We run eleven sorting plants, and on most lines people still pull trays, bottles and cartons off the belt by hand. I want our own automation team to build a delta robot for that: it stands over the belt on its own legs, sees what's coming, picks it up and drops it in the chute alongside. Plan on 20 a year. It should make 70 picks a minute over 700 mm with 0.5 kg pieces, and lift 1 kg when slowed down.

The belt is 800 mm wide and 500 mm above the floor, and pieces are up to 80 mm tall. The chute is 500 mm wide, flush with the belt's right edge, and has to fit between the legs too. You get 2.0 m across the belt, 1.6 m along it and 2.0 m of headroom with the arms up. Keep it under 120 kg. It comes in through a 900 mm door in parts, and two fitters put it together on site; they can drill the concrete. Each spot has 230 V good for 2 kW, and 5 bar air, up to 200 l/min. Expect dust, grit and wet scraps. The cabinet and fence are a separate job, but I want every line to unplug at one place on the frame, with a stop button there for a two-channel safety relay.

Aim for €12,000 a robot in bought parts and outside work, without the cabinet. Our workshop builds machine frames and does small machining. Nothing over 250 mm fits on the mill, and there's no money for moulds or dies.

---

## What 70 picks a minute asks

A pick takes 60/70 = 0.86 s. With 0.1 s each for gripping and releasing, each 700 mm move has 0.33 s. A smooth move then peaks at 2π × 0.7 / 0.33² = 40 m/s².

I allow 1.95 kg in motion: platform with wrist shafts 0.85, piece 0.5, half the rods 0.6. That takes 79 N. If one 480 mm arm supplies it all, its shoulder needs 38 N m, and the arm's own inertia comes on top. My estimate for the whole cycle is 51 N m peak, 22 N m average and 420°/s, still to be tested. The peak equals 51 / 0.48 = 106 N at the elbow, which I also use to load the frame.

## Main choices

| Question | Chosen | Rejected, and why |
|---|---|---|
| Frame | bolted 45 mm aluminium slot profile | Bolted steel tube 50 × 50 × 3: 20 m at 4.4 kg/m is 88 kg. That leaves 32 kg for robot, sensors and screen, which need about 43. A welded frame 1.6 m wide won't pass the door. |
| Robot base | triangle of three flat 90 × 45 profiles | One plate with its drive seats machined together: over half a metre across, too big for the mill. |
| Shoulder | arm straight on the gearbox flange | An outboard bearing: 79 N sideways at 480 mm tilts the flange by 38 N m, and the gearbox bears 110. |
| Rod joints | clevises on cross shafts | Sprung ball sockets: open to grit, and a snag can pull them apart. |
| Vacuum | ejector on the platform | A pump on the floor must empty metres of hose at every pick. |

## Straddling belt and chute

The frame is 1,630 mm wide and the robot's centre hangs 433 mm from its left face, over the belt, so the chute has the right side. With the belt's left edge at 112 mm, belt and chute end at 1,412, and the right posts start at 1,585.

The shoulders are 1,377 mm above the floor. The cup's lip is 121 mm below the wrist shafts, which work 500 to 800 mm under the shoulders, so the lip covers heights of 756 to 456 mm.

The belt must pass through front and back, so those sides are braced only at the top. The other two sides have a sill and low braces beside the conveyor. I estimate 124 N/mm of sway stiffness along the belt, or 0.9 mm under 106 N; this needs a test. Across the belt, where most moves go, the sway has still to be worked out.

A clear screen closes the right side against stray pieces. Ten screws hold it 9 mm off the posts, clear of the gussets. The cup can outrun the elbows, so I reckon with its grip: at worst it drags 1 kg, with a friction of 0.5, over all the 0.87 m that it travels across. That gives (131 − 10) × 0.5 × 0.87 = 53 J, or 10.3 m/s. Polycarbonate 4 mm thick yields round an M8 screw at 60 MPa × 8 × 4 mm = 1.9 kN, so two holes, one at each post, use up 53 J by stretching 14 mm each, of the 17 mm to the edge. That is close, though the neighbouring rows help. The sheet weighs 1.29 m × 1.47 m × 4 mm × 1.2 g/cm³ = 9.1 kg.

A cross member carries two corners of the base triangle. A beam laid diagonally over the rails carries the third and shares one of the others. Six M8 screws hold the base up. In the beam their heads rest on blocks on its lower core, because clamping across the middle hollow would squash it.

## Shoulder drives

| | Needed | Available |
|---|---|---|
| Continuous torque | 22 N m | 1.9 N m × 20, less 5 % = 36; gearbox 40 |
| Peak torque | 51 N m | 75; gearbox 80 |
| Speed | 420°/s | 3,000 rpm / 20 = 900°/s |
| Flange tilt | 38 N m | 110 N m |
| Hub screws, friction | 51 N m | 4 × 10 kN × 0.15 × 15.75 mm = 95 N m |

The motors have spring brakes and stay still on the base, so their cables don't flex. Each gearbox bolts to a 10 mm milled plate. Two angles hold the plate under the base, and two cheeks stop it from tipping.

## Arms and rods

The arm is steel tube, 22 × 2. From the edge of its clamp to the elbow is 459 mm: 3EI/L³ gives 41 N/mm, and the root sees 84 MPa at peak torque. Aluminium needs about 31 mm diameter for the same stiffness. It would be lighter, but hub, cap and elbow block would all grow. Carbon fibre would be lighter still; at €12,000 a robot I keep to stock metal tube.

Each arm drives two parallel rods 84 mm apart, which keep the platform level. The rods are 855 mm between pins, in 8 × 1 stainless tube. One buckles at π²EI/L² = 358 N. A rod leaning 30° that takes the whole 79 N sees 158 N.

Elbow and wrist shafts turn in sealed bearings and the clevis pins in dry bushes, so grit finds no grease.

## Grip and air

A 58 mm bellows cup, 55 mm inside its lip, pulls 131 N at an expected 0.55 bar of vacuum. Holding 0.5 kg at 40 m/s² with a friction of 0.5 takes 20 / 0.5 + 5 = 45 N. A wet piece, with a friction down to 0.2, takes 20 / 0.2 + 5 = 105 N, and a 42 mm cup, which pulls 66 N, would lose it. Bottles and small pieces may not seal against the wide lip, which has to be tried. The ejector's 1.8 mm nozzle uses about 165 l/min. A 1.5 mm blow-off jet uses 115; it throws the piece off and clears the sieve. One valve feeds either, never both. The sieve's 1.5 mm holes are finer than the 4 mm suction passages behind them.

## Materials and processes at 20 a year

| Pieces | Material | Process |
|---|---|---|
| Frame and base profiles | aluminium 6063-T6 | sawn, some drilled or tapped |
| Gussets, angles, cheeks, corner plates, socket plate | S235, 4 mm | laser, some bent; powder, bare at the joints |
| Drive plates, caps, elbow and wrist blocks | aluminium 6061-T6 | milled |
| Hubs | aluminium 7075-T6 | turned, milled |
| Arm tubes | S355 | sawn, reamed, powder |
| Rod tubes / inserts, cross shafts | stainless 304 / 303 | sawn / turned, shafts also milled |
| Ejector body and diffuser / nozzle | 6061-T6 / brass | turned, milled / turned |
| Sensor box | DC01, 2 mm | laser, bent, powder |
| Screen | clear polycarbonate, 4 mm | sawn, drilled |

None of these needs a mould or die. Sheet pieces need flat outlines and plain bends, and every milled piece fits within 250 mm. Motors, gearboxes, bearings, clevises, valve, cup, cameras, laser and light are bought.

## Seeing the belt and unplugging the robot

Two cameras under the back rail look 30° up the belt. A line laser at 40° meets their view about half a metre behind the frame. A light bar lights the same stretch.

All lines end on one plate on the right rail: nine inlets with different keys, two camera sockets, the air union and an earth stud. The stop button beside them has two break contacts. A coiled hose hangs from the back right post. The valve's lead follows one arm and rod, with slack at each joint.

## Building and servicing it

1. Stand up the posts, fit rails, sills and braces, and equalise the diagonals.
2. Bolt the base triangle together, lift it in and hang it.
3. Fit gearboxes, motors, hubs and arms, then the platform.
4. Bond the rods to one length on a jig and pin them in.
5. Fit sensors, cables, hose and screen. Pin each arm level through its hub and store the encoder's zero.

A rod without hose or lead comes off with two clips and two pins, and a cup unscrews.

## Check against the brief

- **20 a year without dies or moulds, 250 mm mill:** met; the largest milled piece, the drive plate, is 124 × 90 mm.
- **70 picks at 0.5 kg:** torque, speed and grip suffice on paper, with 131 N for the 105 N of a wet piece, but bottles and small pieces may not seal; to be tested.
- **1 kg slowed:** at half the acceleration the grip needs 50 of 131 N on a dry piece and 110 on a wet one; to be tested.
- **Belt 800 mm:** met; the lip covers 930 mm across, though it reaches the left edge only upstream of the robot's centre, so that the hose clears arm 2.
- **Pieces 80 mm tall:** the cup reaches them across the belt, but at its right edge they lift only about 30 mm and are thrown sideways into the chute; to be tested. One that overshoots flies towards whoever is at the stop button, so the clear screen closes the frame's right side; it has to be tested with thrown pieces, up to 1 kg at 10.3 m/s.
- **Seeing what's coming:** at the top of a tall piece each lens covers 0.95 m × tan 42° = 0.85 m to its side, and the belt's far edge is 0.81 m away at most; recognising the pieces has to be tested.
- **Belt height and chute:** met; the lip gets down to 456 mm, and beside the chute 173 mm stays free to the right posts, 135 mm to their feet. Left of the belt it is only 67 and 29 mm, so the conveyor's wall must be measured first.
- **Space:** met; 1,764 of 2,000 mm across and 1,365 of 1,600 mm along, over feet and stop button, and 1,780 of 2,000 mm high with an arm fully up.
- **120 kg:** about 112 kg by estimate, 9 of them the screen; to be weighed.
- **Door and two fitters:** met; the longest piece is 1,610 mm, the bare base is under 760 mm across, and the screen goes through on edge. The heaviest lift, the base with its drive plates, is about 12 kg.
- **2 kW:** the motors total 1.8 kW and run below their rating on average; to be measured.
- **200 l/min at 5 bar:** met by calculation, at 165.
- **One unplugging place, two-channel stop:** met, except that the earth wire sits under a nut. A plug could be pulled with the power on, so may the nut stay?
- **Dust and wet:** missed; the drives have no covers and are therefore bought sealed to IP65, but the sensor box has open vents. The vents, the holes for the bolts' key and the gaps round matrix, cover and cables must be closed, and a glazed hood put over the lenses, which stand out of the box; the hood and the box's heat have to be worked out. Laser, valve and vacuum switch are specified without sealing and must be ordered sealed.
- **€12,000:** not costed; bought parts and outside work must be quoted and added up before release. Stock profile and tube, standard clevises and catalogue drives serve it.

Weak spots:

- The cup can't turn a piece.
- An arm at its upper limit of 52° clears the base by only 3.4 mm. This stays open until the model has an end stop.
- The controller must keep the rods off the braces and the hose off arm 2. Also open: how far the arms run on after an emergency stop, which must be worked out.
- The beam's hanger blocks have to be carried in on a magnetic rod.

## Before release and first trial

The model that follows still lacks the sensor box's sealing and the arms' end stops, which hold up its release. The screen must be there even for the first trial.

design.py (build123d, millimetres) builds the pieces and their assembly, and ends with product, the parts list, where each made piece names the folder of its shop programs. Its other words: bodies: what moves as one, the first standing still; joins: how the copies of a body hold; joints: a tree, each at 0 in the pose drawn; loops: pins that close a linkage; couples: gears, screws, belts and cables; cables: drawn only; order: each copy with the way it comes from, and how far; show: about six seconds of the product at work; stands: false if it is held, hung or bolted down; mounted: what a wall, door or bench holds; yearly: how many are made in a year; spec: the ratings, loads, sizes and flows of such a product; drives: what moves each axis; tools: tool points with their payload; tolerances: datums, sizes and fits that matter, by piece. Part 1 of 4:

FILE: design.py
"""Open-frame delta robot for sorting waste, in its braced T-slot gantry."""

import math

from build123d import *


X, Y, Z = Vector(1, 0, 0), Vector(0, 1, 0), Vector(0, 0, 1)
UP = (Align.CENTER, Align.CENTER, Align.MIN)
DOWN = (Align.CENTER, Align.CENTER, Align.MAX)
COS30 = math.cos(math.radians(30))
LEAD_IN = 0.5
PITCH = {3: 0.5, 4: 0.7, 5: 0.8, 6: 1, 8: 1.25, 12: 1.75}
TAP_DRILL = {3: 2.5, 4: 3.3, 5: 4.2, 12: 10.2}
CLEAR = {3: 3.4, 4: 4.5, 5: 5.5, 8: 9, 12: 13}
G18, G18_PITCH, G18_DRILL = 9.73, 0.907, 8.8  # pipe thread G1/8
G14, G14_PITCH, G14_DRILL = 13.16, 1.337, 11.8  # pipe thread G1/4

# T-slot profiles 45 x 45 and 90 x 45, slot 10
P = 45
HALF = P / 2
SLOT_W, SLOT_LIP, SLOT_DEEP = 10.2, 4.5, 13.5
SLOT_ROOM, SLOT_KNEE, SLOT_FLOOR = 20.2, 10.2, 13.6  # width under the lips, depth to which it holds, width of the floor
SKIN, EDGE_BREAK = 2, 1
VOID, VOID_RIB = 8.4, 1.8  # the ribbed hollow in each corner
CORE_D, STAR_D = 10.2, 14.4
SCRIBE_W, SCRIBE = 1.2, 0.4  # the centring groove in each slot's floor, and along the middle of a wide face

# Gantry
WIDTH, DEPTH = 1630, 1290  # the right side mirrors the left
POST_L, FOOT_T = 1500, 10
FOOT_W, FOOT_HOLES, FOOT_R = 120, 90, 10
POST_THREAD, FOOT_SINK = 30, 27
UNDER = FOOT_T + POST_L
SILL_TOP = FOOT_T + P  # on each side a sill and two braces, behind the conveyor's wall, stiffen the gantry along the belt
TOP = UNDER + P
END_CAP_T = 4
LONG_RAIL_L, SIDE_RAIL_L, CROSS_L = WIDTH - 2 * P, DEPTH - 2 * END_CAP_T, DEPTH - 2 * P
BRACE_L = 785  # on its long edge
BRACE_LEG = BRACE_L / math.sqrt(2)
SHEET, SHEET_R = 4, 3  # gussets, angles, cheeks and corner plates, and the radius of their corners
GUSSET_NEAR, GUSSET_FAR = 33, 118  # from the brace's tip
GUSSET_RAIL_HOLES, GUSSET_BRACE_HOLES = (53, 98), (58, 103)
ANGLE_LEG, ANGLE_W, ANGLE_BEND = 42, 40, 4
DRIVE_ANGLE_LEG = 34  # clears the gearbox's flange
NAME_L, NAME_H, NAME_T, NAME_X = 165, 33, 3, 826
SCREEN_LOW, SCREEN_TOP, SCREEN_GAP = 50, 1520, 9  # a clear sheet outside the right posts, which clears the gussets' screws and the feet's anchors
SCREEN_ROWS, SCREEN_HOLE = (-680, -340, 0, 340, 680), 10  # from its middle; the holes leave it room to grow in the heat
SCREEN_WASHER_D, SCREEN_WASHER_T = 24, 2

# Base triangle, in each leg's own directions: u outward, t along the shoulder axis
CENTRE_X, CENTRE_Y = 433, DEPTH / 2
LEG_ANGLES = (-120, 0, 120)
SHOULDER_R, SHOULDER_DROP = 167, 80  # from the centre; under the base
BASE_GAP = 8
BASE_TOP = UNDER - BASE_GAP
SHOULDER_Z = BASE_TOP - P - SHOULDER_DROP
BASE_SQUARE_END = (SHOULDER_R + P + (SHOULDER_R - P) / 2) / COS30
BASE_L = BASE_SQUARE_END + (SHOULDER_R - P + SHOULDER_R / 2) / COS30  # on its middle line
BASE_MITRE = 30
BEAM_U, BEAM_START, BEAM_L = 65, -470, 1610  # the top beam lies parallel to the first base profile
HANGERS = [(u, (BEAM_U + u / 2) / COS30) for u in (SHOULDER_R - HALF, SHOULDER_R + HALF)]  # u, t where the beam crosses the two slots
BEAM_HOLES = [side * (u + BEAM_U / 2) / COS30 - BEAM_START for side in (-1, 1) for u, _ in HANGERS]
HEAD_ROOM = 14  # lets a hanger screw's head through the cross member's lips, or the beam's upper cell
HANGER_BLOCK, HANGER_HOLE = (36, 12, 5), 8.5  # spreads that head's load over the profile's core
BEAM_SEAT = P - SLOT_DEEP  # in the beam the blocks lie on the lower core, so that no screw clamps across the middle hollow
CORNER_OUTLINE = [(192, 58), (247, 98), (275, 82)]  # along and across the corner's middle line
SPACER_D = 20
SHORT_SPACER_L, LONG_SPACER_L = BASE_GAP - SHEET, BASE_GAP + P - SHEET

# Drive bracket
FLANGE_T = 68  # from the arm's plane to the gearbox's mounting face
DRIVE_PLATE_T, DRIVE_PLATE_LOW, DRIVE_PLATE_CORNER = 10, 44, 6
GEAR_PILOT, GEAR_PCD = 64, 79  # mounting face of a size 64 flange gearbox, with eight M4
PLATE_DOWEL_D, PLATE_DOWEL_L, PLATE_DOWEL_IN, PLATE_DOWEL_HOLE = 5, 16, 10, 5.1  # sets the plate's place along the base profile
ZERO_R, ZERO_D = 35.5, 4  # a gauge pin goes through hub and plate when the arm is level, to set the encoder's zero
PRESS, SLIP = 0.03, 0.02  # a dowel's hole is reamed so much under where it holds, and over where it locates
CHEEK_FRONT, CHEEK_W, CHEEK_TIP, CHEEK_LOW = 57, 102, 10, 35
CHEEK_BOLTS, CHEEK_SCREWS, CHEEK_THREAD = (21, 67), (10, 25, 40), 10

# Bought gearbox and motor
DRIVE_W, GEAR_L, MOTOR_PILOT, MOTOR_PCD = 60, 90, 50, 70
GEAR_NOSE, GEAR_RING_END, RING_D = 28, 58, 50.4
GEAR_FLANGE_D, GEAR_FLANGE_T, GEAR_PILOT_L, GEAR_FRONT = 86, 4, 7, 16.5
OUTPUT_D, OUTPUT_FACE, OUTPUT_PCD, OUTPUT_THREAD = 40, 19.5, 31.5, 9  # output flange ISO 9409-1-31.5-4-M5
OUTPUT_DOWEL_D, OUTPUT_DOWEL_L = 5, 10  # ISO 2338 h8: pressed home in the hub, it slides into the flange's H7 hole
OUTPUT_BEARING, OUTPUT_BEARINGS = (30, 47, 12), (-9, 11)  # taper roller bearings 32906, back to back
SHAFT_D, CLAMP_ACCESS = 14, 8  # the motor's shaft, and the hole that reaches its clamp screw
FAST_SUN, SLOW_SUN = 12.6, 16.8  # pitch diameters: 18 and 24 teeth in a ring of 72, module 0.7
SLOW_RATIO = 1 + RING_D / SLOW_SUN
RATIO = SLOW_RATIO * (1 + RING_D / FAST_SUN)
MOTOR_FLANGE, MOTOR_BODY, MOTOR_BRAKE, MOTOR_STEP, MOTOR_L = 16, 157, 197, 220, 245
MOTOR_NOTCH, STATOR_D, CAP_W = 10.5, 52, 48
POWER_SOCKET, ENCODER_SOCKET, PLUG_H, PLUG_L = 177, 208, 13, 24
CLAMP_SCREW = (11, 4, 80)  # in the gearbox's input collar

# Arm; z of the hub and its cap runs along the shoulder axis, from the arm's plane
ARM_L, ARM_TAIL, ARM_D, ARM_WALL = 480, 38, 22, 2
ARM_ANGLE, ARM_UP, ARM_DOWN = 48, 52, -80
CLAMP_GAP = 1
HUB_D, HUB_DISC_D, HUB_DISC_FROM, HUB_L = 54, 78, 46, 56
HUB_SEAT, HUB_SKIRT_D, HUB_SKIRT = FLANGE_T - OUTPUT_FACE, 62, 51  # the disc reaches over the gearbox's seal
HUB_RELIEF_D, HUB_RELIEF, HUB_THREAD, HUB_DOWEL = 20, 30, 13, 6
HUB_SINK_D, HUB_SINK, HUB_SLOT = 10, 21, 12  # the flange screws lie under the tube, two of them in a slot across the saddle
HUB_GRIP, CAP_GRIP, SADDLE_FLARE = 42, 32, 3  # beyond its grip a saddle opens by so many degrees, so that no edge bears on the tube
CAP_L, CAP_SPAN, CAP_H, CAP_CORNER = 40, 52, 19, 5
CAP_SCREWS = (24, 36)
DOWEL_D, DOWEL_L = 4, 10  # clocks the tube at both ends
DOWEL_SEAT, DOWEL_HOLE = DOWEL_D - PRESS, DOWEL_D + SLIP

# Elbow and wrist
ELBOW_DROP = 24  # from the tube's axis to the cross shaft
BLOCK_W, BLOCK_T, BLOCK_CORNER, HEAD_SEAT = 36, 25, 5, 10
EAR_W, EAR_TOP, EAR_SCREW, EAR_ROOT, SLIT = 20, 24, 18, 7, 1.5
PIVOT_D, PIVOT_OD, PIVOT_W, PIVOT_FLANGE = 10, 19, 5, 1  # flanged ball bearing F6800
PIVOT_SEAT = PIVOT_OD - 0.02  # a light press
GROOVE_D, GROOVE_W, CIRCLIP_T = 9.6, 1.1, 1  # DIN 471 10 x 1
SHIM_D, SHIM_T = 12.5, 0.6  # bears on the inner ring only, and is chosen to leave no end float
PIVOT_AT = BLOCK_W / 2 + PIVOT_FLANGE
GROOVE_AT = PIVOT_AT + SHIM_T + CIRCLIP_T - GROOVE_W
ROD_SPACING, CROSS_SHAFT_L, TONGUE_FROM, TONGUE_T = 84, 96, 26, 5.9
PIN_D, FORK_W, FORK_SLOT, FORK_L, FORK_NOSE = 6, 12, 24, 36, 7  # clevis DIN 71752 6 x 24
BUSH_D, BUSH_L, BUSH_MOUTH = 7, 6, 7.4

# Rods
ROD_L, ROD_D, ROD_WALL = 855, 8, 1
INSERT_D, INSERT_IN, INSERT_COLLAR = 5.8, 20, 3
INSERT_RELIEF_D, INSERT_RELIEF, INSERT_L = 4.6, 2, 18
LOCKNUT_T = 3
ROD_END = FORK_L + LOCKNUT_T + INSERT_RELIEF + INSERT_COLLAR
ROD_TUBE_L = ROD_L - 2 * ROD_END

# Platform; z runs from the wrist shafts
WRIST_R, WRIST_H, WRIST_SCREWS = 40, 16, 16
WRIST_DOWEL_D, WRIST_DOWEL_L, WRIST_DOWEL_SEAT, WRIST_DOWEL_AT = 3, 8, 6, (8.5, 13)  # two set each block square
WRIST_SLOT_L, WRIST_SLOT_W, WRIST_SLOT_BAND = 4, 3.05, 0.02  # in the plate, the outer dowel has a slot that points at the inner one's hole
PLATFORM_T, LOBE_R, LOBE_W, TAB_R, TAB_W = 4, 54, 38, 63, 48
PLATFORM_LOW = -WRIST_H - PLATFORM_T
SINK_M4 = 9
EJECTOR_D, EJECTOR_FLATS, EJECTOR_LOW, PORT_Z = 40, 36, -48, -29
SPIGOT_D, SPIGOT_PITCH, SPIGOT_HOLE = 24, 1.5, 24.2
SPIGOT_RELIEF_D, SPIGOT_RELIEF, SPIGOT_THREAD_END = 21.7, (-17, -14.5), -8
SEAL_BORE, SEAL_PLAY, SEAL_ROOT, SEAL_GROOVE, SPIGOT_TOP = 20, 0.06, 17.6, (-1.5, 0.5), 2.5
CHAMBER_D, CHAMBER_FLOOR, CHAMBER_ROOF = 15.5, -14, 3
PLENUM_D, PLENUM_LOW, FEED_D = 5, -31, 3
SUCTION_D, SUCTION_R, SUCTION_ANGLES = 4, 5.5, (90, 180, 270)
CUP_THREAD, CUP_BORE, PORT_THREAD, PORT_BORE, SENSE_THREAD, SENSE_D = 9, 14, 8, 10, 6, 2
BLOW_D, BLOW_TUBE_D = 1.5, 4  # the blow-off jet, 115 l/min, and its tube behind the ejector
SUCTION_L = CHAMBER_FLOOR - EJECTOR_LOW - CUP_BORE + 3
NOZZLE_FIT, NOZZLE_SHANK, NOZZLE_D, NOZZLE_L, NOZZLE_CONE, NOZZLE_TIP = 0.03, 6, 6.5, 15, 6, 3
NOZZLE_BORE, NOZZLE_JET, NOZZLE_JET_L = 3, 1.8, 4
DIFFUSER_D, DIFFUSER_SHOULDER, DIFFUSER_NECK, DIFFUSER_HEX, DIFFUSER_TOP = 38, 15, 22, 19, 33
DIFFUSER_THREAD_END, DIFFUSER_BORE_END = -7.5, -5
THROAT_D, THROAT_MOUTH, THROAT_END, EXHAUST_D = 2.5 * NOZZLE_JET, 11, 22, 6.5  # from 165 l/min at 5 bar: about -0.55 bar, or 150 l/min through a leak
VALVE_L, VALVE_W, VALVE_T, VALVE_COIL_L, VALVE_PITCH = 56, 27, 18, 28, 16
VALVE_HOLES = [(-24.5, -9), (8, -9)]
ELBOW_FITTING_H, ELBOW_FITTING_L, SMALL_FITTING_L = 9.5, 17, 14
NIPPLE_L, VALVE_SLOT = 16, 4.8  # the valve comes level anywhere within one pitch of the nipple's thread
BLANK_D, BLANK_H, BLANK_THREAD, BLANK_KEY = 14, 3, 6, 5  # a G1/8 plug shuts the exhaust of the valve's blow-off side
VALVE_R = EJECTOR_FLATS / 2 + NIPPLE_L + VALVE_W / 2
CUP_D, CUP_WAIST, CUP_FOLDS, CUP_FOLD, CUP_FIRST, CUP_H, CUP_WALL = 58, 45, 4, 11, 25, 73, 2
SIEVE_D, SIEVE_HOLE, SIEVE_PITCH = 23, 1.5, 3.1  # 37 holes, 65 mm2, each narrower than any passage behind it

# Hose and leads
HOSE_D, LEAD_D, HOSE_TIE_AT, SLEEVE_L = 8, 4, 200, 26
POWER_CABLE_D, ENCODER_CABLE_D, BOX_CABLE_D = 8, 6, 5
MOTOR_BUNDLE_D, BOX_BUNDLE_D, HOLDER_T = 22, 11, 5
COIL_R, COIL_PITCH, COIL_TURNS, COIL_HEADING = 68, 89, 11.5, 27
COIL_LOW, COIL_LOW_TURN, COIL_SAG = (925, 866, TOP - 532), 4.5, 1390  # its lowest point, and length squared over rise
HOSE_ANCHOR, HOSE_CLIP_W, HOSE_CLIP_REACH = 180, 20, 16  # under the rails, on the back right post, so that the coil passes behind arm 2

# Sensor box
BOX_L, BOX_H, BOX_D, BOX_T, BOX_X = 222, 105, 60, 2, 882
BOX_PLAY, BOX_TAB, BOX_SCREWS, BOX_SCREW_Z = 0.3, 22, 60, 12
BOX_BOLTS, BOX_AXIS = 150, 16.5
TRAY_L, TRAY_D = BOX_L - 2 * (BOX_T + BOX_PLAY), BOX_D - 2 * BOX_T
GASKET_W, GASKET_T = 6, 3  # foam on the cover, which the tray's walls squeeze to 2
CAMERAS, CAMERA_W, CAMERA_L, CAMERA_SCREWS, LENS_D, LENS_L = (-4, 37), 29, 36, 20, 14, 20
CAMERA_Y, CAMERA_Z, CAMERA_TILT = -19.5, 21.5, 30  # the middle of its foot; it looks up the belt, at the laser's line
LENS_Z, LENS_SLOT = 20, (19.5, 15)
MOUNT_L, MOUNT_NOSE, MOUNT_FOOT, MOUNT_SCREW_Y = 73, 12, 18, 11  # the cameras' bracket
VENTS, VENT_W, VENT_L, VENT_Z = (88, 94, 100), 3, 20, 40
CLINCH_HOLE, STANDOFF_L = 4.2, 8  # for M3 clinch nuts and standoffs
BUSHING_HOLE, BUSHING_FLATS, BUSHING_HEAD, BUSHING_TAIL = 10, 9, 5.6, 8.4  # strain relief bushings
BACK_BUSHINGS, TOP_BUSHING, END_BUSHING = [(27, 39), (68, 39), (92, 16)], (-26, 47), (-26, 40)
BOARD_L, BOARD_W, BOARD_T, BOARD_X, BOARD_HOLES, BOARD_HOLE = 76, 72, 1.6, -62, (68, 64), 3.2
TERMINALS = {"supply": (32, 21), "matrix": (32, 6), "platform": (32, -11.5), "lamp": (19, -29.5), "laser": (18, 28)}  # keyed headers on the board, no two alike
MATRIX_W, MATRIX_AT, MATRIX_SCREWS, WINDOW_W = 38, (82, 12), 50, 38.6
LAMP_D, LAMP_AT = 5, (26, 40)

# Line laser, light bar and socket plate
LASER_D, LASER_L, LASER_AHEAD, LASER_TILT, LASER_Y = 22, 100, 38, 40, 930
LASER_OUTLINE = [(-32, 20), (65, -158), (147, -158), (167, -128), (55, 20)]  # from the bracket's first bolt
LASER_BOLTS, LASER_SCREW, CLIP_REACH, CLIP_WALL, CLIP_T = (0, 45), (134, -148), 19, 2.3, 1.8
LIGHT_L, LIGHT_W, LIGHT_T, LIGHT_X, LIGHT_BOLTS, LIGHT_FIN = 500, 40, 22, 1140, 524, 12
LIGHT_TILT, LIGHT_REACH, LIGHT_SEAT = 35, 100, 33  # it shines down and up the belt, under the rail, on what the cameras see
LIGHT_ARM_W, LIGHT_ARM_TAIL, LIGHT_ARM_LEG = 24, 15, 53
PANEL_Y, PANEL_L, PANEL_H, PANEL_ROW, PANEL_BOLTS = 600, 510, 100, 48, (-180, 0, 180)
SOCKET_D, SOCKET_PITCH, SOCKET_HOLE, SOCKET_STEP = 16, 1.5, 16.3, 28
SOCKET_NOSE, SOCKET_TAIL, SOCKET_NUT_T = 10, 30, 2.8  # fitted from behind, with the cable moulded on
SOCKETS = [-200 + SOCKET_STEP * i for i in range(7)] + [72 + SOCKET_STEP * i for i in range(4)]
CODINGS = {  # poles and key angle: each of the cabinet's leads fits one inlet only, and has the sockets, since it is the live side
    "Power inlet A": (6, 40), "Encoder inlet A": (8, 75), "Power inlet B": (6, 110), "Encoder inlet B": (8, 145), "Power inlet C": (6, 180), "Encoder inlet C": (8, 215),
    "Stop inlet": (4, 250), "Board inlet": (5, 285), "Light inlet": (3, 320)}
STOP_AT, STOP_HOLE, STOP_NOTCH, AIR_AT = (20, 43), 22.3, (3.2, 13), 200  # 22 mm hole with its notch, IEC 60947-5-1
STOP_BOX_W, STOP_BOX_H, STOP_BASE_H, STOP_WALL, STOP_FIXING, STOP_ENTRY = 68, 53, 27, 2.5, (40, 54), 7
EARTH_AT, EARTH_RAIL_Y = -234, 250
CONTACT_T, LUG_T, LUG_L, NUT_M8_T = 1.6, 0.8, 21.5, 6.8


def polar(radius, angle):
    return radius * math.cos(math.radians(angle)), radius * math.sin(math.radians(angle))


def turn(points, angle, centre=(0, 0)):
    cos, sin = polar(1, angle)
    return [(centre[0] + x * cos - y * sin, centre[1] + x * sin + y * cos) for x, y in points]


def outline(points, plane=Plane.XY, radius=0):
    """A closed outline on a plane, with its corners rounded."""
    with BuildSketch(plane) as sketch:
        with BuildLine():
            Polyline(*points, close=True)
        make_face()
        if radius:
            fillet(sketch.vertices(), radius)
    return sketch.sketch


def half_section(*points):
    """Radius and height round a turned piece."""
    return outline(points, Plane.XZ)


def ring(bore, outside, low, high):
    return half_section((bore / 2, low), (outside / 2, low), (outside / 2, high), (bore / 2, high))


def hexagon(across_flats, z=0):
    with BuildSketch(Plane.XY.offset(z)) as sketch:
        RegularPolygon(across_flats / 2, 6, major_radius=False)
    return sketch.sketch


def seat(origin, normal, along=None):
    """A place on a face: z points out of it."""
    return Plane(origin=origin, z_dir=normal, x_dir=along).location


def bore(diameter, depth):
    """A round cutter that goes down from its place."""
    return Solid.make_cylinder(diameter / 2, depth, Plane((0, 0, -depth)))


def tapped(size, depth):
    """A blind thread, with its core hole three pitches deeper."""
    return bore(size, depth) + bore(TAP_DRILL[size], depth + 3 * PITCH[size])


def rims(part, diameter):
    return part.edges().filter_by(GeomType.CIRCLE).filter_by(lambda edge: abs(2 * edge.radius - diameter) < 0.001)


# ---------------------------------------------------------------- profiles

def profile_section(cells):
    """Outline and hollows of a profile of one or two square cells along x."""
    slot = [(HALF, SLOT_W / 2), (HALF - SLOT_LIP, SLOT_W / 2), (HALF - SLOT_LIP, SLOT_ROOM / 2), (HALF - SLOT_KNEE, SLOT_ROOM / 2), (HALF - SLOT_DEEP, SLOT_FLOOR / 2),
            (HALF - SLOT_DEEP, SCRIBE_W / 2)]
    slot = [(x, -y) for x, y in slot] + [(HALF - SLOT_DEEP - SCRIBE, 0)] + slot[::-1]
    corner = [(HALF, HALF - EDGE_BREAK), (HALF - EDGE_BREAK, HALF)]
    void = [p for a in (0, 90, 180, 270) for p in turn([(VOID / 2, -VOID / 2), (VOID / 2, -VOID_RIB), (VOID / 2 - VOID_RIB, 0), (VOID / 2, VOID_RIB)], a, (HALF - SKIN - VOID / 2,) * 2)]
    if cells == 1:
        core = [polar(CORE_D / 2, 15 * i) for i in range(24)]
        return [p for a in (0, 90, 180, 270) for p in turn(slot + corner, a)], [core, *[turn(void, a) for a in (0, 90, 180, 270)]]
    end = turn(turn(slot + corner, -90) + slot + corner + turn(slot, 90), 0, (HALF, 0)) + [(SCRIBE_W / 2, HALF), (0, HALF - SCRIBE), (-SCRIBE_W / 2, HALF)]
    star = [polar((STAR_D, CORE_D)[i % 2] / 2, 22.5 * i) for i in range(16)]
    hollows = [turn(points, angle, (HALF, 0)) for points, angle in ((star, 0), (void, 0), (void, -90))]
    wall, waist = HALF - SLOT_ROOM / 2 - SKIN, SLOT_DEEP
    middle = [(wall, SKIN - HALF), (wall, SLOT_KNEE + SKIN / 2 - HALF), (waist, -SLOT_FLOOR / 2 - SKIN), (waist, SLOT_FLOOR / 2 + SKIN), (wall, HALF - SLOT_KNEE - SKIN / 2), (wall, HALF - SKIN)]
    return end + turn(end, 180), [middle + turn(middle, 180), *hollows, *[turn(points, 180) for points in hollows]]


def profile_sketch(cells, z=0):
    outer, hollows = profile_section(cells)
    with BuildSketch(Plane.XY.offset(z)) as sketch:
        add(outline(outer))
        for points in hollows:
            add(outline(points), mode=Mode.SUBTRACT)
    return sketch.sketch


def make_post():
    with BuildPart() as post:
        extrude(profile_sketch(1), POST_L)
        Cylinder(12 / 2, POST_THREAD, align=UP, mode=Mode.SUBTRACT)
    return post.part


def make_long_rail():
    with BuildPart() as rail:
        extrude(profile_sketch(1), LONG_RAIL_L)
    return rail.part


def make_side_rail():
    with BuildPart() as rail:
        extrude(profile_sketch(1), SIDE_RAIL_L)
    return rail.part


def make_sill():
    with BuildPart() as sill:
        extrude(profile_sketch(1), CROSS_L)
    return sill.part


def make_brace():
    with BuildPart() as brace:
        extrude(profile_sketch(1, -BRACE_L / 2 - 1), BRACE_L + 2)
        for end in (-1, 1):
            split(bisect_by=Plane((0, 0, end * (BRACE_L - P) / 2), z_dir=(1, 0, end)), keep=Keep.BOTTOM)
    return brace.part


def cross_member_holes(side):
    return [(u - SHOULDER_R, CROSS_L / 2 + side * t) for u, t in HANGERS]


def make_cross_member():
    with BuildPart() as member:
        extrude(profile_sketch(2), CROSS_L)
        for side in (-1, 1):
            with Locations(*[seat((x, -HALF, z), -Y) for x, z in cross_member_holes(side)]):
                add(bore(CLEAR[8], P), mode=Mode.SUBTRACT)
                if side > 0:
                    add(bore(HEAD_ROOM, SLOT_LIP + 1), mode=Mode.SUBTRACT)
    return member.part


def make_top_beam():
    with BuildPart() as beam:
        extrude(profile_sketch(2), BEAM_L)
        with Locations(*[seat((P, 0, z), X) for z in BEAM_HOLES]):
            add(bore(CLEAR[8], 2 * P), mode=Mode.SUBTRACT)
            add(bore(HEAD_ROOM, P), mode=Mode.SUBTRACT)
    return beam.part


PLATE_DOWEL_AT = BASE_SQUARE_END + FLANGE_T - DRIVE_PLATE_T / 2


def make_base_profile():
    cos, sin = polar(1, BASE_MITRE)
    with BuildPart() as profile:
        extrude(profile_sketch(2), BASE_L + P)
        split(bisect_by=Plane((0, 0, BASE_L), z_dir=(-sin, 0, cos)), keep=Keep.BOTTOM)
        with Locations(seat((0, HALF, PLATE_DOWEL_AT), Y)):
            add(bore(PLATE_DOWEL_HOLE, 2 * SKIN), mode=Mode.SUBTRACT)
    return profile.part


# ---------------------------------------------------------------- plates of the gantry

GUSSET_HOLES = [(x, HALF) for x in GUSSET_RAIL_HOLES] + turn([(x, HALF) for x in GUSSET_BRACE_HOLES], -45)


def make_gusset():
    across = P * math.sqrt(2)
    with BuildPart() as gusset:
        extrude(outline([(GUSSET_NEAR, P), (GUSSET_NEAR, -GUSSET_NEAR), (GUSSET_FAR - across / 2, across / 2 - GUSSET_FAR), (GUSSET_FAR, across - GUSSET_FAR), (GUSSET_FAR, P)], radius=SHEET_R), SHEET, dir=Z)
        with Locations(*GUSSET_HOLES):
            Hole(CLEAR[8] / 2)
    return gusset.part


def bent_angle(upright):
    with BuildPart() as angle:
        with BuildSketch(Plane.XZ) as section:
            Polygon((0, 0), (ANGLE_LEG, 0), (ANGLE_LEG, SHEET), (SHEET, SHEET), (SHEET, upright), (0, upright), align=None)
            fillet(section.vertices().sort_by_distance((SHEET, SHEET))[0], ANGLE_BEND)
            fillet(section.vertices().sort_by_distance((0, 0))[0], ANGLE_BEND + SHEET)
        extrude(amount=ANGLE_W / 2, both=True)
        fillet(angle.edges().filter_by(Axis.Z).group_by(Axis.X)[-1] + angle.edges().filter_by(Axis.X).group_by(Axis.Z)[-1], SHEET_R)
        with Locations(seat((HALF, 0, SHEET), Z), seat((SHEET, 0, HALF), X)):
            add(bore(CLEAR[8], SHEET), mode=Mode.SUBTRACT)
    return angle.part


def make_angle():
    return bent_angle(ANGLE_LEG)


def make_drive_angle():
    return bent_angle(DRIVE_ANGLE_LEG)


def make_hanger_block():
    with BuildPart() as block:
        Box(*HANGER_BLOCK, align=UP)
        Hole(HANGER_HOLE / 2)
    return block.part


def make_foot():
    with BuildPart() as foot:
        with BuildSketch():
            RectangleRounded(FOOT_W, FOOT_W, FOOT_R)
            with GridLocations(FOOT_HOLES, FOOT_HOLES, 2, 2):
                Circle(CLEAR[12] / 2, mode=Mode.SUBTRACT)
        extrude(amount=FOOT_T)
        with Locations(seat((0, 0, 0), -Z)):
            CounterSinkHole(CLEAR[12] / 2, FOOT_SINK / 2, counter_sink_angle=90)
    return foot.part


def make_corner_plate():
    with BuildPart() as plate:
        extrude(outline([(x, -y) for x, y in CORNER_OUTLINE] + CORNER_OUTLINE[::-1], radius=SHEET_R), SHEET, dir=Z)
        with Locations(*[(x, side * y) for x, y in turn(HANGERS, -60) for side in (-1, 1)]):
            Hole(CLEAR[8] / 2)
    return plate.part


def make_name_plate():
    with BuildPart() as plate:
        with BuildSketch():
            RectangleRounded(NAME_L, NAME_H, 1)
        extrude(amount=NAME_T)
    return plate.part


def spacer(length):
    with BuildPart() as sleeve:
        Cylinder(SPACER_D / 2, length, align=UP)
        chamfer(sleeve.edges().filter_by(GeomType.CIRCLE), LEAD_IN)
        Hole(CLEAR[8] / 2)
    return sleeve.part


def make_short_spacer():
    return spacer(SHORT_SPACER_L)


def make_long_spacer():
    return spacer(LONG_SPACER_L)


def make_screen_spacer():
    return spacer(SCREEN_GAP)


SCREEN_HOLES = [(side * (DEPTH - P) / 2, y) for side in (-1, 1) for y in SCREEN_ROWS]


def make_screen():
    with BuildPart() as screen:
        with BuildSketch():
            RectangleRounded(DEPTH, SCREEN_TOP - SCREEN_LOW, FOOT_R)
            with Locations(*SCREEN_HOLES):
                Circle(SCREEN_HOLE / 2, mode=Mode.SUBTRACT)
        extrude(amount=SHEET)
    return screen.part


# ---------------------------------------------------------------- drive bracket

DRIVE_PLATE_OUTLINE = [(-P, SHOULDER_DROP), (-P, DRIVE_PLATE_CORNER - DRIVE_PLATE_LOW), (DRIVE_PLATE_CORNER - P, -DRIVE_PLATE_LOW),
                       (P - DRIVE_PLATE_CORNER, -DRIVE_PLATE_LOW), (P, DRIVE_PLATE_CORNER - DRIVE_PLATE_LOW), (P, SHOULDER_DROP)]
DRIVE_PLATE_BOLTS = [(side * HALF, SHOULDER_DROP - HALF) for side in (-1, 1)]
GEAR_SCREWS = [polar(GEAR_PCD / 2, 22.5 + 45 * i) for i in range(8)]
OUTPUT_SCREWS, OUTPUT_DOWEL = [polar(OUTPUT_PCD / 2, a) for a in (0, 90, 180, 270)], polar(OUTPUT_PCD / 2, 45)
MOTOR_SCREWS = [polar(MOTOR_PCD / 2, a) for a in (45, 135, 225, 315)]


def make_drive_plate():
    with BuildPart() as plate:
        extrude(outline(DRIVE_PLATE_OUTLINE), DRIVE_PLATE_T, dir=Z)
        Hole(GEAR_PILOT / 2)
        chamfer(rims(plate, GEAR_PILOT).sort_by(Axis.Z)[0], LEAD_IN)
        with Locations(*DRIVE_PLATE_BOLTS):
            Hole(CLEAR[8] / 2)
        with Locations(*GEAR_SCREWS):
            Hole(4 / 2)
        with Locations((0, -ZERO_R)):
            Hole(ZERO_D / 2)
        with Locations(seat((0, SHOULDER_DROP, DRIVE_PLATE_T / 2), Y)):
            add(bore(PLATE_DOWEL_D - PRESS, PLATE_DOWEL_IN + 2), mode=Mode.SUBTRACT)
        with Locations(*[seat((side * P, y, DRIVE_PLATE_T / 2), X * side) for side in (-1, 1) for y in CHEEK_SCREWS]):
            add(tapped(4, CHEEK_THREAD), mode=Mode.SUBTRACT)
    return plate.part


def make_drive_cheek():
    with BuildPart() as cheek:
        extrude(outline([(0, -CHEEK_LOW), (CHEEK_TIP, -CHEEK_LOW), (CHEEK_W, SHOULDER_DROP + P), (0, SHOULDER_DROP + P)], radius=SHEET_R), SHEET, dir=Z)
        with Locations(*[(x, SHOULDER_DROP + HALF) for x in CHEEK_BOLTS]):
            Hole(CLEAR[8] / 2)
        with Locations(*[(FLANGE_T - DRIVE_PLATE_T / 2 - CHEEK_FRONT, y) for y in CHEEK_SCREWS]):
            Hole(CLEAR[4] / 2)
    return cheek.part


# ---------------------------------------------------------------- bought gearbox: z runs from its mounting face toward the motor

def drive_square(z, notch=0):
    """The square of motor and gearbox, with bevelled corners or with notches for the screws."""
    r = DRIVE_W / 2
    corner = [(r, r - notch), (r - notch + 2, r - notch), (r - notch, r - notch + 2), (r - notch, r)] if notch else [(r, r - 2), (r - 2, r)]
    return outline([p for a in (0, 90, 180, 270) for p in turn(corner, a)], Plane.XY.offset(z))


def sleeve(inside, outside, low, high):
    with BuildPart() as piece:
        revolve(ring(inside, outside, low, high), Axis.Z)
    return piece.part


def inner_ring(inside, outside, width):
    return sleeve(inside, inside + 0.32 * (outside - inside), 0, width)


def outer_ring(inside, outside, width):
    return sleeve(inside + 0.32 * (outside - inside) + 0.1, outside, 0, width)


def make_gearbox_nose():
    body, pilot, race, rib = DRIVE_W / 2, GEAR_PILOT / 2 - 0.01, OUTPUT_BEARING[1] / 2, (OUTPUT_BEARINGS[0] + OUTPUT_BEARING[2], OUTPUT_BEARINGS[1])
    with BuildPart() as nose:
        revolve(half_section((26.5, -GEAR_FRONT), (body, -GEAR_FRONT), (body, -GEAR_PILOT_L), (pilot - LEAD_IN, -GEAR_PILOT_L), (pilot, LEAD_IN - GEAR_PILOT_L), (pilot, 0),
                             (GEAR_FLANGE_D / 2, 0), (GEAR_FLANGE_D / 2, GEAR_FLANGE_T), (body, GEAR_FLANGE_T), (body, GEAR_NOSE), (race, GEAR_NOSE),
                             (race, rib[1]), (race - 2, rib[1]), (race - 2, rib[0]), (race, rib[0]), (race, -9.5), (26.5, -9.5)), Axis.Z)
        with Locations(*GEAR_SCREWS):
            Hole(CLEAR[4] / 2)
    return nose.part


def make_gearbox_ring():
    return sleeve(RING_D, DRIVE_W, GEAR_NOSE, GEAR_RING_END)


def make_gearbox_adapter():
    with BuildPart() as adapter:
        revolve(ring(32, DRIVE_W, GEAR_RING_END, GEAR_RING_END + 8), Axis.Z)
        extrude(drive_square(GEAR_RING_END + 8), GEAR_L - GEAR_RING_END - 8, dir=Z)
        Hole(32 / 2)
        with Locations((0, 0, GEAR_L)):
            Hole(MOTOR_PILOT / 2, 3.5)
            Hole(38 / 2, 18)
            with Locations(*MOTOR_SCREWS):
                Hole(5 / 2, 12)
        with Locations(seat((CLAMP_SCREW[0], DRIVE_W / 2, CLAMP_SCREW[2]), Y)):
            add(bore(CLAMP_ACCESS, DRIVE_W / 2), mode=Mode.SUBTRACT)
    return adapter.part


def make_gearbox_plug():
    with BuildPart() as plug:
        revolve(half_section((0, -4), (CLAMP_ACCESS / 2, -4), (CLAMP_ACCESS / 2, 0), (CLAMP_ACCESS / 2 + 1, 0), (CLAMP_ACCESS / 2 + 0.5, 1), (0, 1)), Axis.Z)
    return plug.part


def planet_places(sun):
    return [polar((RING_D + sun) / 4, a) for a in (0, 120, 240)]


def make_gearbox_output():
    flange, journal, front, back = OUTPUT_D / 2 - 0.01, OUTPUT_BEARING[0] / 2, OUTPUT_BEARINGS[0], OUTPUT_BEARINGS[1] + OUTPUT_BEARING[2]
    with BuildPart() as output:
        revolve(half_section((0, 4 - OUTPUT_FACE), (10, 4 - OUTPUT_FACE), (10, -OUTPUT_FACE), (flange - 0.3, -OUTPUT_FACE), (flange, 0.3 - OUTPUT_FACE), (flange, front - 1),
                             (journal + 2.5, front - 1), (journal + 2.5, front), (journal, front), (journal, back), (journal + 2.5, back), (journal + 2.5, 27), (23, 27), (23, 32), (0, 32)), Axis.Z)
        with Locations(*[(x, y, 32) for x, y in planet_places(SLOW_SUN)]):
            Cylinder(3, 11, align=UP)
        with Locations(*[(x, y, -OUTPUT_FACE) for x, y in OUTPUT_SCREWS]):
            Cylinder(5 / 2, OUTPUT_THREAD, align=UP, mode=Mode.SUBTRACT)
        with Locations((*OUTPUT_DOWEL, -OUTPUT_FACE)):
            Cylinder(OUTPUT_DOWEL_D / 2, OUTPUT_DOWEL_L / 2, align=UP, mode=Mode.SUBTRACT)
    return output.part


def make_gearbox_carrier():
    with BuildPart() as carrier:
        revolve(half_section((0, 32.5), (SLOW_SUN / 2 - 0.05, 32.5), (SLOW_SUN / 2 - 0.05, 43.5), (RING_D / 2 - 0.04, 43.5), (RING_D / 2 - 0.04, 48), (0, 48)), Axis.Z)
        with Locations(*[(x, y, 48) for x, y in planet_places(FAST_SUN)]):
            Cylinder(3, 9.8, align=UP)
    return carrier.part


def make_slow_planet():
    return sleeve(6, (RING_D - SLOW_SUN) / 2 - 0.1, 32, 43)


def make_fast_planet():
    return sleeve(6, (RING_D - FAST_SUN) / 2 - 0.1, 48, 57.8)


def make_gearbox_input():
    with BuildPart() as coupling:
        revolve(half_section((0, 48.5), (FAST_SUN / 2 - 0.05, 48.5), (FAST_SUN / 2 - 0.05, 58.5), (10, 58.5), (10, 74), (15, 74), (15, 86), (SHAFT_D / 2, 86), (SHAFT_D / 2, 59.5), (0, 59.5)), Axis.Z)
        with Locations((10, 0, 78)):
            Box(12, 1, 18, mode=Mode.SUBTRACT)  # slit of the clamp
        with Locations(seat(CLAMP_SCREW, Y)):
            Cylinder(7.4 / 2, 15, align=UP, mode=Mode.SUBTRACT)
            add([bore(CLEAR[4], CLAMP_SCREW[1]), bore(4, 20)], mode=Mode.SUBTRACT)
    return coupling.part


def make_gearbox_seal():
    with BuildPart() as seal:
        revolve(half_section((26.85, -16), (26.85, -10), (25, -10), (25, -14.5), (22, -14.5), (22, -11), (19.6, -11.5), (20.8, -16)), Axis.Z)
    return seal.part


# ---------------------------------------------------------------- bought servo motor: z runs from its face toward the encoder

def make_motor_flange():
    with BuildPart() as flange:
        extrude(drive_square(0), MOTOR_FLANGE, dir=Z)
        Cylinder(MOTOR_PILOT / 2 - 0.01, 3, align=DOWN)
        Hole(8)
        with Locations((0, 0, MOTOR_FLANGE)):
            Hole(35 / 2, 13)
        with Locations(*MOTOR_SCREWS):
            Hole(CLEAR[5] / 2)
    return flange.part


def make_motor_housing():
    with BuildPart() as housing:
        extrude(drive_square(MOTOR_FLANGE, MOTOR_NOTCH), MOTOR_BODY - MOTOR_FLANGE, dir=Z)
        Hole(STATOR_D / 2)
    return housing.part


def make_motor_stator():
    start, end = MOTOR_FLANGE + 14, MOTOR_BODY - 15  # of the stack; the windings' heads stand beyond it
    with BuildPart() as stator:
        revolve(ring(29, STATOR_D, start, end), Axis.Z)
        revolve(ring(32, 48, start - 10, end + 10), Axis.Z)
    return stator.part


def make_motor_rotor():
    steps = [(SHAFT_D, -30), (15, -3), (18, 14), (28, MOTOR_FLANGE + 14), (16, MOTOR_BODY - 15), (12, MOTOR_BODY + 1), (8, MOTOR_BODY + 19), (0, MOTOR_BRAKE + 11)]
    with BuildPart() as rotor:
        revolve(half_section((0, -30), *[(d / 2, z) for (d, low), (_, high) in zip(steps, steps[1:]) for z in (low, high)], steps[-1]), Axis.Z)
        chamfer(rims(rotor, SHAFT_D).sort_by(Axis.Z)[0], LEAD_IN)
    return rotor.part


def behind(z, *points):
    return half_section(*[(r, z + rise) for r, rise in points])


def make_brake_housing():
    with BuildPart() as housing:
        extrude(drive_square(MOTOR_BODY, MOTOR_NOTCH), MOTOR_BRAKE - MOTOR_BODY, dir=Z)
        chamfer(housing.faces().sort_by(Axis.Z)[0].edges(), 0.5)
        revolve(behind(MOTOR_BODY, (0, 0), (14, 0), (14, 9), (12, 9), (12, 12), (24, 12), (24, 38), (5, 38), (5, 40), (0, 40)), Axis.Z, mode=Mode.SUBTRACT)
        with Locations(seat((-DRIVE_W / 2, 0, POWER_SOCKET), -X)):
            Cylinder(12 / 2, 8, align=UP)  # keyed socket
    return housing.part


def make_brake_magnet():
    with BuildPart() as brake:
        revolve(behind(MOTOR_BODY, (12, 12), (23.5, 12), (23.5, 38), (7, 38), (7, 21), (9, 21), (9, 18.2), (21, 18.2), (21, 14.8), (12, 14.8)), Axis.Z)
    return brake.part


def make_brake_disc():
    return sleeve(12, 40, MOTOR_BODY + 15, MOTOR_BODY + 18)


def make_encoder_cap():
    with BuildPart() as cap:
        for width, corner, low, high in ((CAP_W, 9, MOTOR_BRAKE, MOTOR_STEP), (CAP_W - 16, 5, MOTOR_STEP, MOTOR_L)):
            with BuildSketch(Plane.XY.offset(low)) as step:
                Rectangle(width, width)
                chamfer(step.vertices(), corner)
            extrude(amount=high - low)
        chamfer(cap.faces().sort_by(Axis.Z)[-1].edges(), 2)
        revolve(half_section((0, MOTOR_BRAKE), (21, MOTOR_BRAKE), (21, MOTOR_STEP - 2), (13.5, MOTOR_STEP - 2), (13.5, MOTOR_L - 3), (0, MOTOR_L - 3)), Axis.Z, mode=Mode.SUBTRACT)
        with Locations(seat((-CAP_W / 2, 0, ENCODER_SOCKET), -X)):
            Cylinder(12 / 2, 8 + (DRIVE_W - CAP_W) / 2, align=UP)  # keyed socket
    return cap.part


def make_encoder_board():
    with BuildPart() as board:
        revolve(behind(MOTOR_BRAKE, (17, 0), (20, 0), (20, 13.6), (0, 13.6), (0, 12), (17, 12)), Axis.Z)
        with Locations((0, 0, MOTOR_BRAKE + 13.6)):
            Box(10, 10, 2, align=UP)
    return board.part


def make_encoder_disc():
    with BuildPart() as disc:
        revolve(behind(MOTOR_BRAKE, (4, 3), (7, 3), (7, 9), (15, 9), (15, 10), (4, 10)), Axis.Z)
    return disc.part


def make_motor_plug():
    with BuildPart() as plug:
        Cylinder(8, PLUG_H + 7, align=UP)
        chamfer(plug.edges().group_by(Axis.Z)[-1], 1)
        with Locations(seat((PLUG_L, 0, PLUG_H), X)):
            Cylinder(5.8, PLUG_L, align=DOWN)
            Hole(4.1, 10)
        Cylinder(12 / 2, 6, align=UP, mode=Mode.SUBTRACT)
    return plug.part


# ---------------------------------------------------------------- arm

def saddle(grip):
    """The room of the tube along x, which flares beyond the length that is gripped."""
    r, end = ARM_D / 2, HUB_D / 2 + 1
    mouth = r + (end - grip / 2) * math.tan(math.radians(SADDLE_FLARE))
    with BuildPart() as room:
        revolve(outline([(-end, 0), (-end, -mouth), (-grip / 2, -r), (grip / 2, -r), (end, -mouth), (end, 0)]), Axis.X)
    return room.part


def make_hub():
    with BuildPart() as hub:
        revolve(half_section((0, CLAMP_GAP / 2), (HUB_D / 2, CLAMP_GAP / 2), (HUB_D / 2, HUB_DISC_FROM), (HUB_DISC_D / 2, HUB_DISC_FROM), (HUB_DISC_D / 2, HUB_L),
                             (HUB_SKIRT_D / 2, HUB_L), (HUB_SKIRT_D / 2, HUB_SKIRT), (OUTPUT_D / 2, HUB_SKIRT), (OUTPUT_D / 2, HUB_SEAT),
                             (HUB_RELIEF_D / 2, HUB_SEAT), (HUB_RELIEF_D / 2, HUB_RELIEF), (0, HUB_RELIEF)), Axis.Z)
        chamfer(rims(hub, HUB_DISC_D) + rims(hub, HUB_D).sort_by(Axis.Z)[:1] + rims(hub, OUTPUT_D).sort_by(Axis.Z)[-1:], LEAD_IN)
        with Locations(*OUTPUT_SCREWS):
            Hole(CLEAR[5] / 2)
            Cylinder(HUB_SINK_D / 2, HUB_SINK, align=UP, mode=Mode.SUBTRACT)
        with BuildSketch():
            SlotCenterToCenter(OUTPUT_PCD, HUB_SINK_D, rotation=90)
        extrude(amount=HUB_SLOT, mode=Mode.SUBTRACT)
        with Locations((*OUTPUT_DOWEL, HUB_SEAT)):
            add(bore(OUTPUT_DOWEL_D - PRESS, HUB_DOWEL), mode=Mode.SUBTRACT)
        with Locations((0, ZERO_R)):
            Hole(ZERO_D / 2)
        add(saddle(HUB_GRIP), mode=Mode.SUBTRACT)
        with Locations(seat((0, 0, CLAMP_GAP / 2), -Z, X)), GridLocations(*CAP_SCREWS, 2, 2):
            add(tapped(5, HUB_THREAD), mode=Mode.SUBTRACT)
    return hub.part


def cap_outline():
    with BuildSketch() as plan:
        Rectangle(CAP_L, CAP_SPAN)
        chamfer(plan.vertices(), CAP_CORNER)
    return plan.sketch

def make_arm_cap():
    with BuildPart() as cap:
        extrude(Pos(0, 0, -CAP_H) * cap_outline(), CAP_H - CLAMP_GAP / 2)
        add(saddle(CAP_GRIP), mode=Mode.SUBTRACT)
        Hole(DOWEL_SEAT / 2)
        with GridLocations(*CAP_SCREWS, 2, 2):
            Hole(CLEAR[5] / 2)
    return cap.part


def make_arm_tube():
    with BuildPart() as tube:
        revolve(ring(ARM_D - 2 * ARM_WALL, ARM_D, -ARM_TAIL, ARM_L + BLOCK_T / 2), Axis.Z)
        with Locations(*[seat((0, -ARM_D / 2, z), -Y) for z in (0, ARM_L)]):
            add(bore(DOWEL_HOLE, ARM_D / 2), mode=Mode.SUBTRACT)
    return tube.part


def make_tube_plug():
    inside = ARM_D - 2 * ARM_WALL
    with BuildPart() as plug:
        Cylinder(ARM_D / 2, 1.5, align=UP)
        fillet(plug.edges().group_by(Axis.Z)[-1], 1)
        revolve(ring(inside - 5, inside - 2.6, -8, 0), Axis.Z)
        for z in (-3, -5.5, -8):  # ribs that bend over in the tube
            revolve(ring(inside - 4, inside + 0.6, z, z + 0.6), Axis.Z)
    return plug.part


def elbow_outline():
    """The elbow block seen along the tube: x toward the cross shaft, y along it."""
    with BuildSketch() as sketch:
        Circle(BLOCK_W / 2)
        Rectangle(ELBOW_DROP + BLOCK_T / 2, BLOCK_W, align=(Align.MIN, Align.CENTER))
        Rectangle(EAR_TOP, EAR_W, align=(Align.MAX, Align.CENTER))
        fillet(sketch.vertices().filter_by(lambda v: -EAR_TOP + 1 < v.X < -1), EAR_ROOT)
    return sketch.sketch


def make_elbow_block():
    with BuildPart() as block:
        extrude(Plane.YZ * elbow_outline(), BLOCK_T / 2, both=True)
        ends = block.edges().filter_by(Axis.Z).group_by(Axis.Y)
        chamfer(ends[0] + ends[-1], BLOCK_CORNER)
        Cylinder(ARM_D / 2, 2 * BLOCK_T, rotation=(0, 90, 0), mode=Mode.SUBTRACT)
        with Locations((0, ELBOW_DROP)):
            Hole(PIVOT_SEAT / 2)
        chamfer(rims(block, ARM_D) + rims(block, PIVOT_SEAT), LEAD_IN)
        with Locations(seat((0, 0, -BLOCK_W / 2), -Z)):
            add(bore(DOWEL_SEAT, BLOCK_W / 2), mode=Mode.SUBTRACT)
        with Locations(seat((0, -EAR_SCREW, -EAR_W / 2), -Z)):
            add(bore(5, EAR_W), mode=Mode.SUBTRACT)
            add(bore(CLEAR[5], EAR_W / 2), mode=Mode.SUBTRACT)
            Cylinder(HEAD_SEAT / 2, BLOCK_W, align=UP, mode=Mode.SUBTRACT)
        Box(2 * BLOCK_T, EAR_TOP, SLIT, align=(Align.CENTER, Align.MAX, Align.CENTER), mode=Mode.SUBTRACT)
    return block.part


def make_cross_shaft():
    with BuildPart() as shaft:
        Cylinder(PIVOT_D / 2, CROSS_SHAFT_L)
        chamfer(shaft.edges().filter_by(GeomType.CIRCLE), 2 * LEAD_IN)
        for end in (-1, 1):
            revolve(ring(GROOVE_D, 2 * PIVOT_D, end * GROOVE_AT, end * (GROOVE_AT + GROOVE_W)), Axis.Z, mode=Mode.SUBTRACT)
            with Locations(*[(side * (TONGUE_T + PIVOT_D) / 2, 0, end * (TONGUE_FROM + CROSS_SHAFT_L / 4)) for side in (-1, 1)]):
                Box(PIVOT_D, PIVOT_D, CROSS_SHAFT_L / 2, mode=Mode.SUBTRACT)
            with Locations(seat((TONGUE_T / 2, 0, end * ROD_SPACING / 2), X)):
                CounterSinkHole(BUSH_D / 2, BUSH_MOUTH / 2, PIVOT_D, 90)
    return shaft.part


def make_pin_bush():
    return sleeve(PIN_D + 0.02, BUSH_D + 0.04, -BUSH_L / 2, BUSH_L / 2)


def make_pivot_outer_ring():
    with BuildPart() as outer:
        add(outer_ring(PIVOT_D, PIVOT_OD, PIVOT_W))
        revolve(ring(PIVOT_OD - 1, PIVOT_OD + 2, 0, PIVOT_FLANGE), Axis.Z)
    return outer.part


def make_circlip():
    with BuildPart() as clip:
        with BuildSketch():
            with Locations((0, 0.36)):
                Circle(GROOVE_D / 2 + 1.44)
            with Locations((0, -5.5)):
                Rectangle(8.4, 5.2)
            Circle(GROOVE_D / 2 + 3.3, mode=Mode.INTERSECT)
            Circle(GROOVE_D / 2, mode=Mode.SUBTRACT)
            Rectangle(2.4, 12, align=(Align.CENTER, Align.MAX), mode=Mode.SUBTRACT)
            with Locations((-2.7, -6), (2.7, -6)):
                Circle(0.75, mode=Mode.SUBTRACT)
        extrude(amount=CIRCLIP_T)
    return clip.part


# ---------------------------------------------------------------- rods

def make_rod_tube():
    return sleeve(ROD_D - 2 * ROD_WALL, ROD_D, 0, ROD_TUBE_L)


def make_rod_insert():
    thread = INSERT_COLLAR + INSERT_RELIEF
    with BuildPart() as insert:
        revolve(half_section((0, -INSERT_IN), (INSERT_D / 2, -INSERT_IN), (INSERT_D / 2, 0), (ROD_D / 2, 0), (ROD_D / 2, INSERT_COLLAR), (INSERT_RELIEF_D / 2, INSERT_COLLAR),
                             (INSERT_RELIEF_D / 2, thread), (6 / 2, thread), (6 / 2, INSERT_L), (0, INSERT_L)), Axis.Z)
        ends = insert.edges().filter_by(GeomType.CIRCLE).sort_by(Axis.Z)
        chamfer([ends[0], ends[-1]], LEAD_IN)
    return insert.part


def make_clevis():
    with BuildPart() as clevis:
        with Locations((0, 0, -FORK_NOSE)):
            Box(FORK_W, FORK_W, FORK_NOSE + FORK_SLOT + 4, align=UP)
        chamfer(clevis.edges().filter_by(Axis.X).group_by(Axis.Z)[0], 3)
        with Locations((0, 0, FORK_SLOT)):
            Cylinder(5, FORK_L - FORK_SLOT, align=UP)
            Box(PIN_D + 0.1, 2 * FORK_W, 2 * FORK_SLOT, align=DOWN, mode=Mode.SUBTRACT)
            Cylinder(6 / 2, FORK_L, align=UP, mode=Mode.SUBTRACT)
        Cylinder(PIN_D / 2, 2 * FORK_W, rotation=(0, 90, 0), mode=Mode.SUBTRACT)
    return clevis.part


def make_clevis_pin():
    r, neck = PIN_D / 2 - 0.02, -FORK_W - 0.1
    with BuildPart() as pin:
        revolve(half_section((0, 1.5), (4, 1.5), (4.5, 1), (4.5, 0), (r, 0), (r, neck), (2, neck), (2, neck - 0.75), (r, neck - 0.75), (r, neck - 2), (r - 0.5, neck - 2.5), (0, neck - 2.5)), Axis.Z)
    return pin.part


def make_e_clip():
    with BuildPart() as clip:
        with BuildSketch():
            Circle(4.5)
            Circle(2, mode=Mode.SUBTRACT)
            Rectangle(5, 3.3, align=(Align.MIN, Align.CENTER), mode=Mode.SUBTRACT)
        extrude(amount=0.7)
    return clip.part


# ---------------------------------------------------------------- platform

BLOCK_SCREWS = [p for a in LEG_ANGLES for p in turn([(WRIST_R, -WRIST_SCREWS / 2), (WRIST_R, WRIST_SCREWS / 2)], a)]
BLOCK_DOWELS = [p for a in LEG_ANGLES for p in turn([(WRIST_R + side * WRIST_DOWEL_AT[0], side * WRIST_DOWEL_AT[1]) for side in (-1, 1)], a)]
BLOCK_HOLES = BLOCK_DOWELS[::2]
BLOCK_SLOTS = [Pos(x, y) * Rot(0, 0, math.degrees(math.atan2(y - v, x - u))) for (u, v), (x, y) in zip(BLOCK_HOLES, BLOCK_DOWELS[1::2])]
VALVE_AT = (VALVE_R, VALVE_PITCH / 2)
VALVE_SCREWS = turn(VALVE_HOLES, 90, VALVE_AT)
VALVE_PORTS = {"suck": (-VALVE_PITCH / 2, 1), "blow": (VALVE_PITCH / 2, 1), "supply": (0, -1), "suck vent": (-VALVE_PITCH, -1), "blow vent": (VALVE_PITCH, -1)}  # along the valve, and its side
WRIST_OUTLINE = [(-BLOCK_T / 2, WRIST_H), (-BLOCK_T / 2, BLOCK_CORNER - BLOCK_T / 2), (BLOCK_CORNER - BLOCK_T / 2, -BLOCK_T / 2),
                 (BLOCK_T / 2 - BLOCK_CORNER, -BLOCK_T / 2), (BLOCK_T / 2, BLOCK_CORNER - BLOCK_T / 2), (BLOCK_T / 2, WRIST_H)]


def make_platform_plate():
    lobes = [p for a, r, w in zip(LEG_ANGLES, (LOBE_R, TAB_R, LOBE_R), (LOBE_W, TAB_W, LOBE_W)) for p in turn([(r, -w / 2), (r, w / 2)], a)]
    with BuildPart() as plate:
        extrude(outline(lobes, radius=SHEET_R), PLATFORM_T, dir=Z)
        Hole(SPIGOT_HOLE / 2)
        with Locations(*[seat((x, y, 0), -Z) for x, y in BLOCK_SCREWS]):
            CounterSinkHole(CLEAR[4] / 2, SINK_M4 / 2, counter_sink_angle=90)
        with Locations(*BLOCK_HOLES):
            Hole((WRIST_DOWEL_D + SLIP) / 2)
        with BuildSketch(), Locations(*BLOCK_SLOTS):
            SlotOverall(WRIST_SLOT_L, WRIST_SLOT_W)
        extrude(amount=PLATFORM_T, mode=Mode.SUBTRACT)
        with BuildSketch(), Locations(*VALVE_SCREWS):
            SlotOverall(VALVE_SLOT, CLEAR[3])
        extrude(amount=PLATFORM_T, mode=Mode.SUBTRACT)
    return plate.part


def make_wrist_block():
    with BuildPart() as block:
        extrude(outline(WRIST_OUTLINE), BLOCK_W / 2, both=True)
        Hole(PIVOT_SEAT / 2)
        chamfer(rims(block, PIVOT_SEAT), LEAD_IN)
        with Locations(*[seat((0, WRIST_H, side * WRIST_SCREWS / 2), Y) for side in (-1, 1)]):
            add(bore(4, WRIST_H), mode=Mode.SUBTRACT)
        with Locations(*[seat((side * WRIST_DOWEL_AT[0], WRIST_H, side * WRIST_DOWEL_AT[1]), Y) for side in (-1, 1)]):
            add(bore(WRIST_DOWEL_D - PRESS, WRIST_DOWEL_SEAT), mode=Mode.SUBTRACT)
    return block.part


def make_ejector_body():
    r, pilot = SPIGOT_D / 2, (SEAL_BORE - SEAL_PLAY) / 2
    with BuildPart() as body:
        revolve(half_section((0, EJECTOR_LOW), (EJECTOR_D / 2 - LEAD_IN, EJECTOR_LOW), (EJECTOR_D / 2, EJECTOR_LOW + LEAD_IN), (EJECTOR_D / 2, PLATFORM_LOW), (r, PLATFORM_LOW),
                             (r, SPIGOT_THREAD_END - 1), (r - 1, SPIGOT_THREAD_END), (pilot, SPIGOT_THREAD_END), (pilot, SPIGOT_TOP - LEAD_IN), (pilot - LEAD_IN, SPIGOT_TOP), (0, SPIGOT_TOP)), Axis.Z)
        revolve(ring(SPIGOT_RELIEF_D, EJECTOR_D, *SPIGOT_RELIEF), Axis.Z, mode=Mode.SUBTRACT)
        revolve(ring(SEAL_ROOT, EJECTOR_D, *SEAL_GROOVE), Axis.Z, mode=Mode.SUBTRACT)
        with Locations((0, 0, SPIGOT_TOP)):
            Hole(CHAMBER_D / 2, SPIGOT_TOP - CHAMBER_FLOOR)
            Hole(PLENUM_D / 2, SPIGOT_TOP - PLENUM_LOW)
        with Locations(seat((0, 0, EJECTOR_LOW), -Z)):  # G1/4 for the cup
            Hole(G14 / 2, CUP_THREAD)
            Hole(G14_DRILL / 2, CUP_BORE)
        with Locations(*[(*polar(SUCTION_R, a), CHAMBER_FLOOR) for a in SUCTION_ANGLES]):
            add(bore(SUCTION_D, SUCTION_L), mode=Mode.SUBTRACT)
        with Locations((0, EJECTOR_FLATS / 2)):
            Box(EJECTOR_FLATS, 2 * EJECTOR_D, -4 * EJECTOR_LOW, align=(Align.CENTER, Align.MAX, Align.CENTER), mode=Mode.INTERSECT)
        with Locations(seat((EJECTOR_FLATS / 2, 0, PORT_Z), X)):  # G1/8 for the air
            add([bore(G18, PORT_THREAD), bore(G18_DRILL, PORT_BORE), bore(FEED_D, EJECTOR_FLATS / 2)], mode=Mode.SUBTRACT)
        with Locations(seat((-EJECTOR_FLATS / 2, 0, PORT_Z), -X)):  # M5 for the vacuum switch
            add([tapped(5, SENSE_THREAD), bore(SENSE_D, EJECTOR_FLATS / 2 - SUCTION_R)], mode=Mode.SUBTRACT)
        with Locations(seat((0, EJECTOR_FLATS / 2, PORT_Z), Y)):  # M5 for the blow-off
            add([tapped(5, SENSE_THREAD), bore(BLOW_D, EJECTOR_FLATS / 2 - SUCTION_R)], mode=Mode.SUBTRACT)
    return body.part


def make_nozzle():
    shank = (PLENUM_D + NOZZLE_FIT) / 2
    with BuildPart() as nozzle:
        revolve(half_section((0, -NOZZLE_SHANK), (shank - 0.3, -NOZZLE_SHANK), (shank, 1 - NOZZLE_SHANK), (shank, 0), (NOZZLE_D / 2, 0), (NOZZLE_D / 2, NOZZLE_L - NOZZLE_CONE),
                             (NOZZLE_TIP / 2, NOZZLE_L), (0, NOZZLE_L)), Axis.Z)
        Hole(NOZZLE_JET / 2)
        mouth = NOZZLE_L - NOZZLE_CONE - NOZZLE_JET_L  # a drill's cone leads into the jet
        revolve(half_section((0, -NOZZLE_SHANK), (NOZZLE_BORE / 2, -NOZZLE_SHANK), (NOZZLE_BORE / 2, mouth), (0, mouth + 0.3 * NOZZLE_BORE)), Axis.Z, mode=Mode.SUBTRACT)
    return nozzle.part
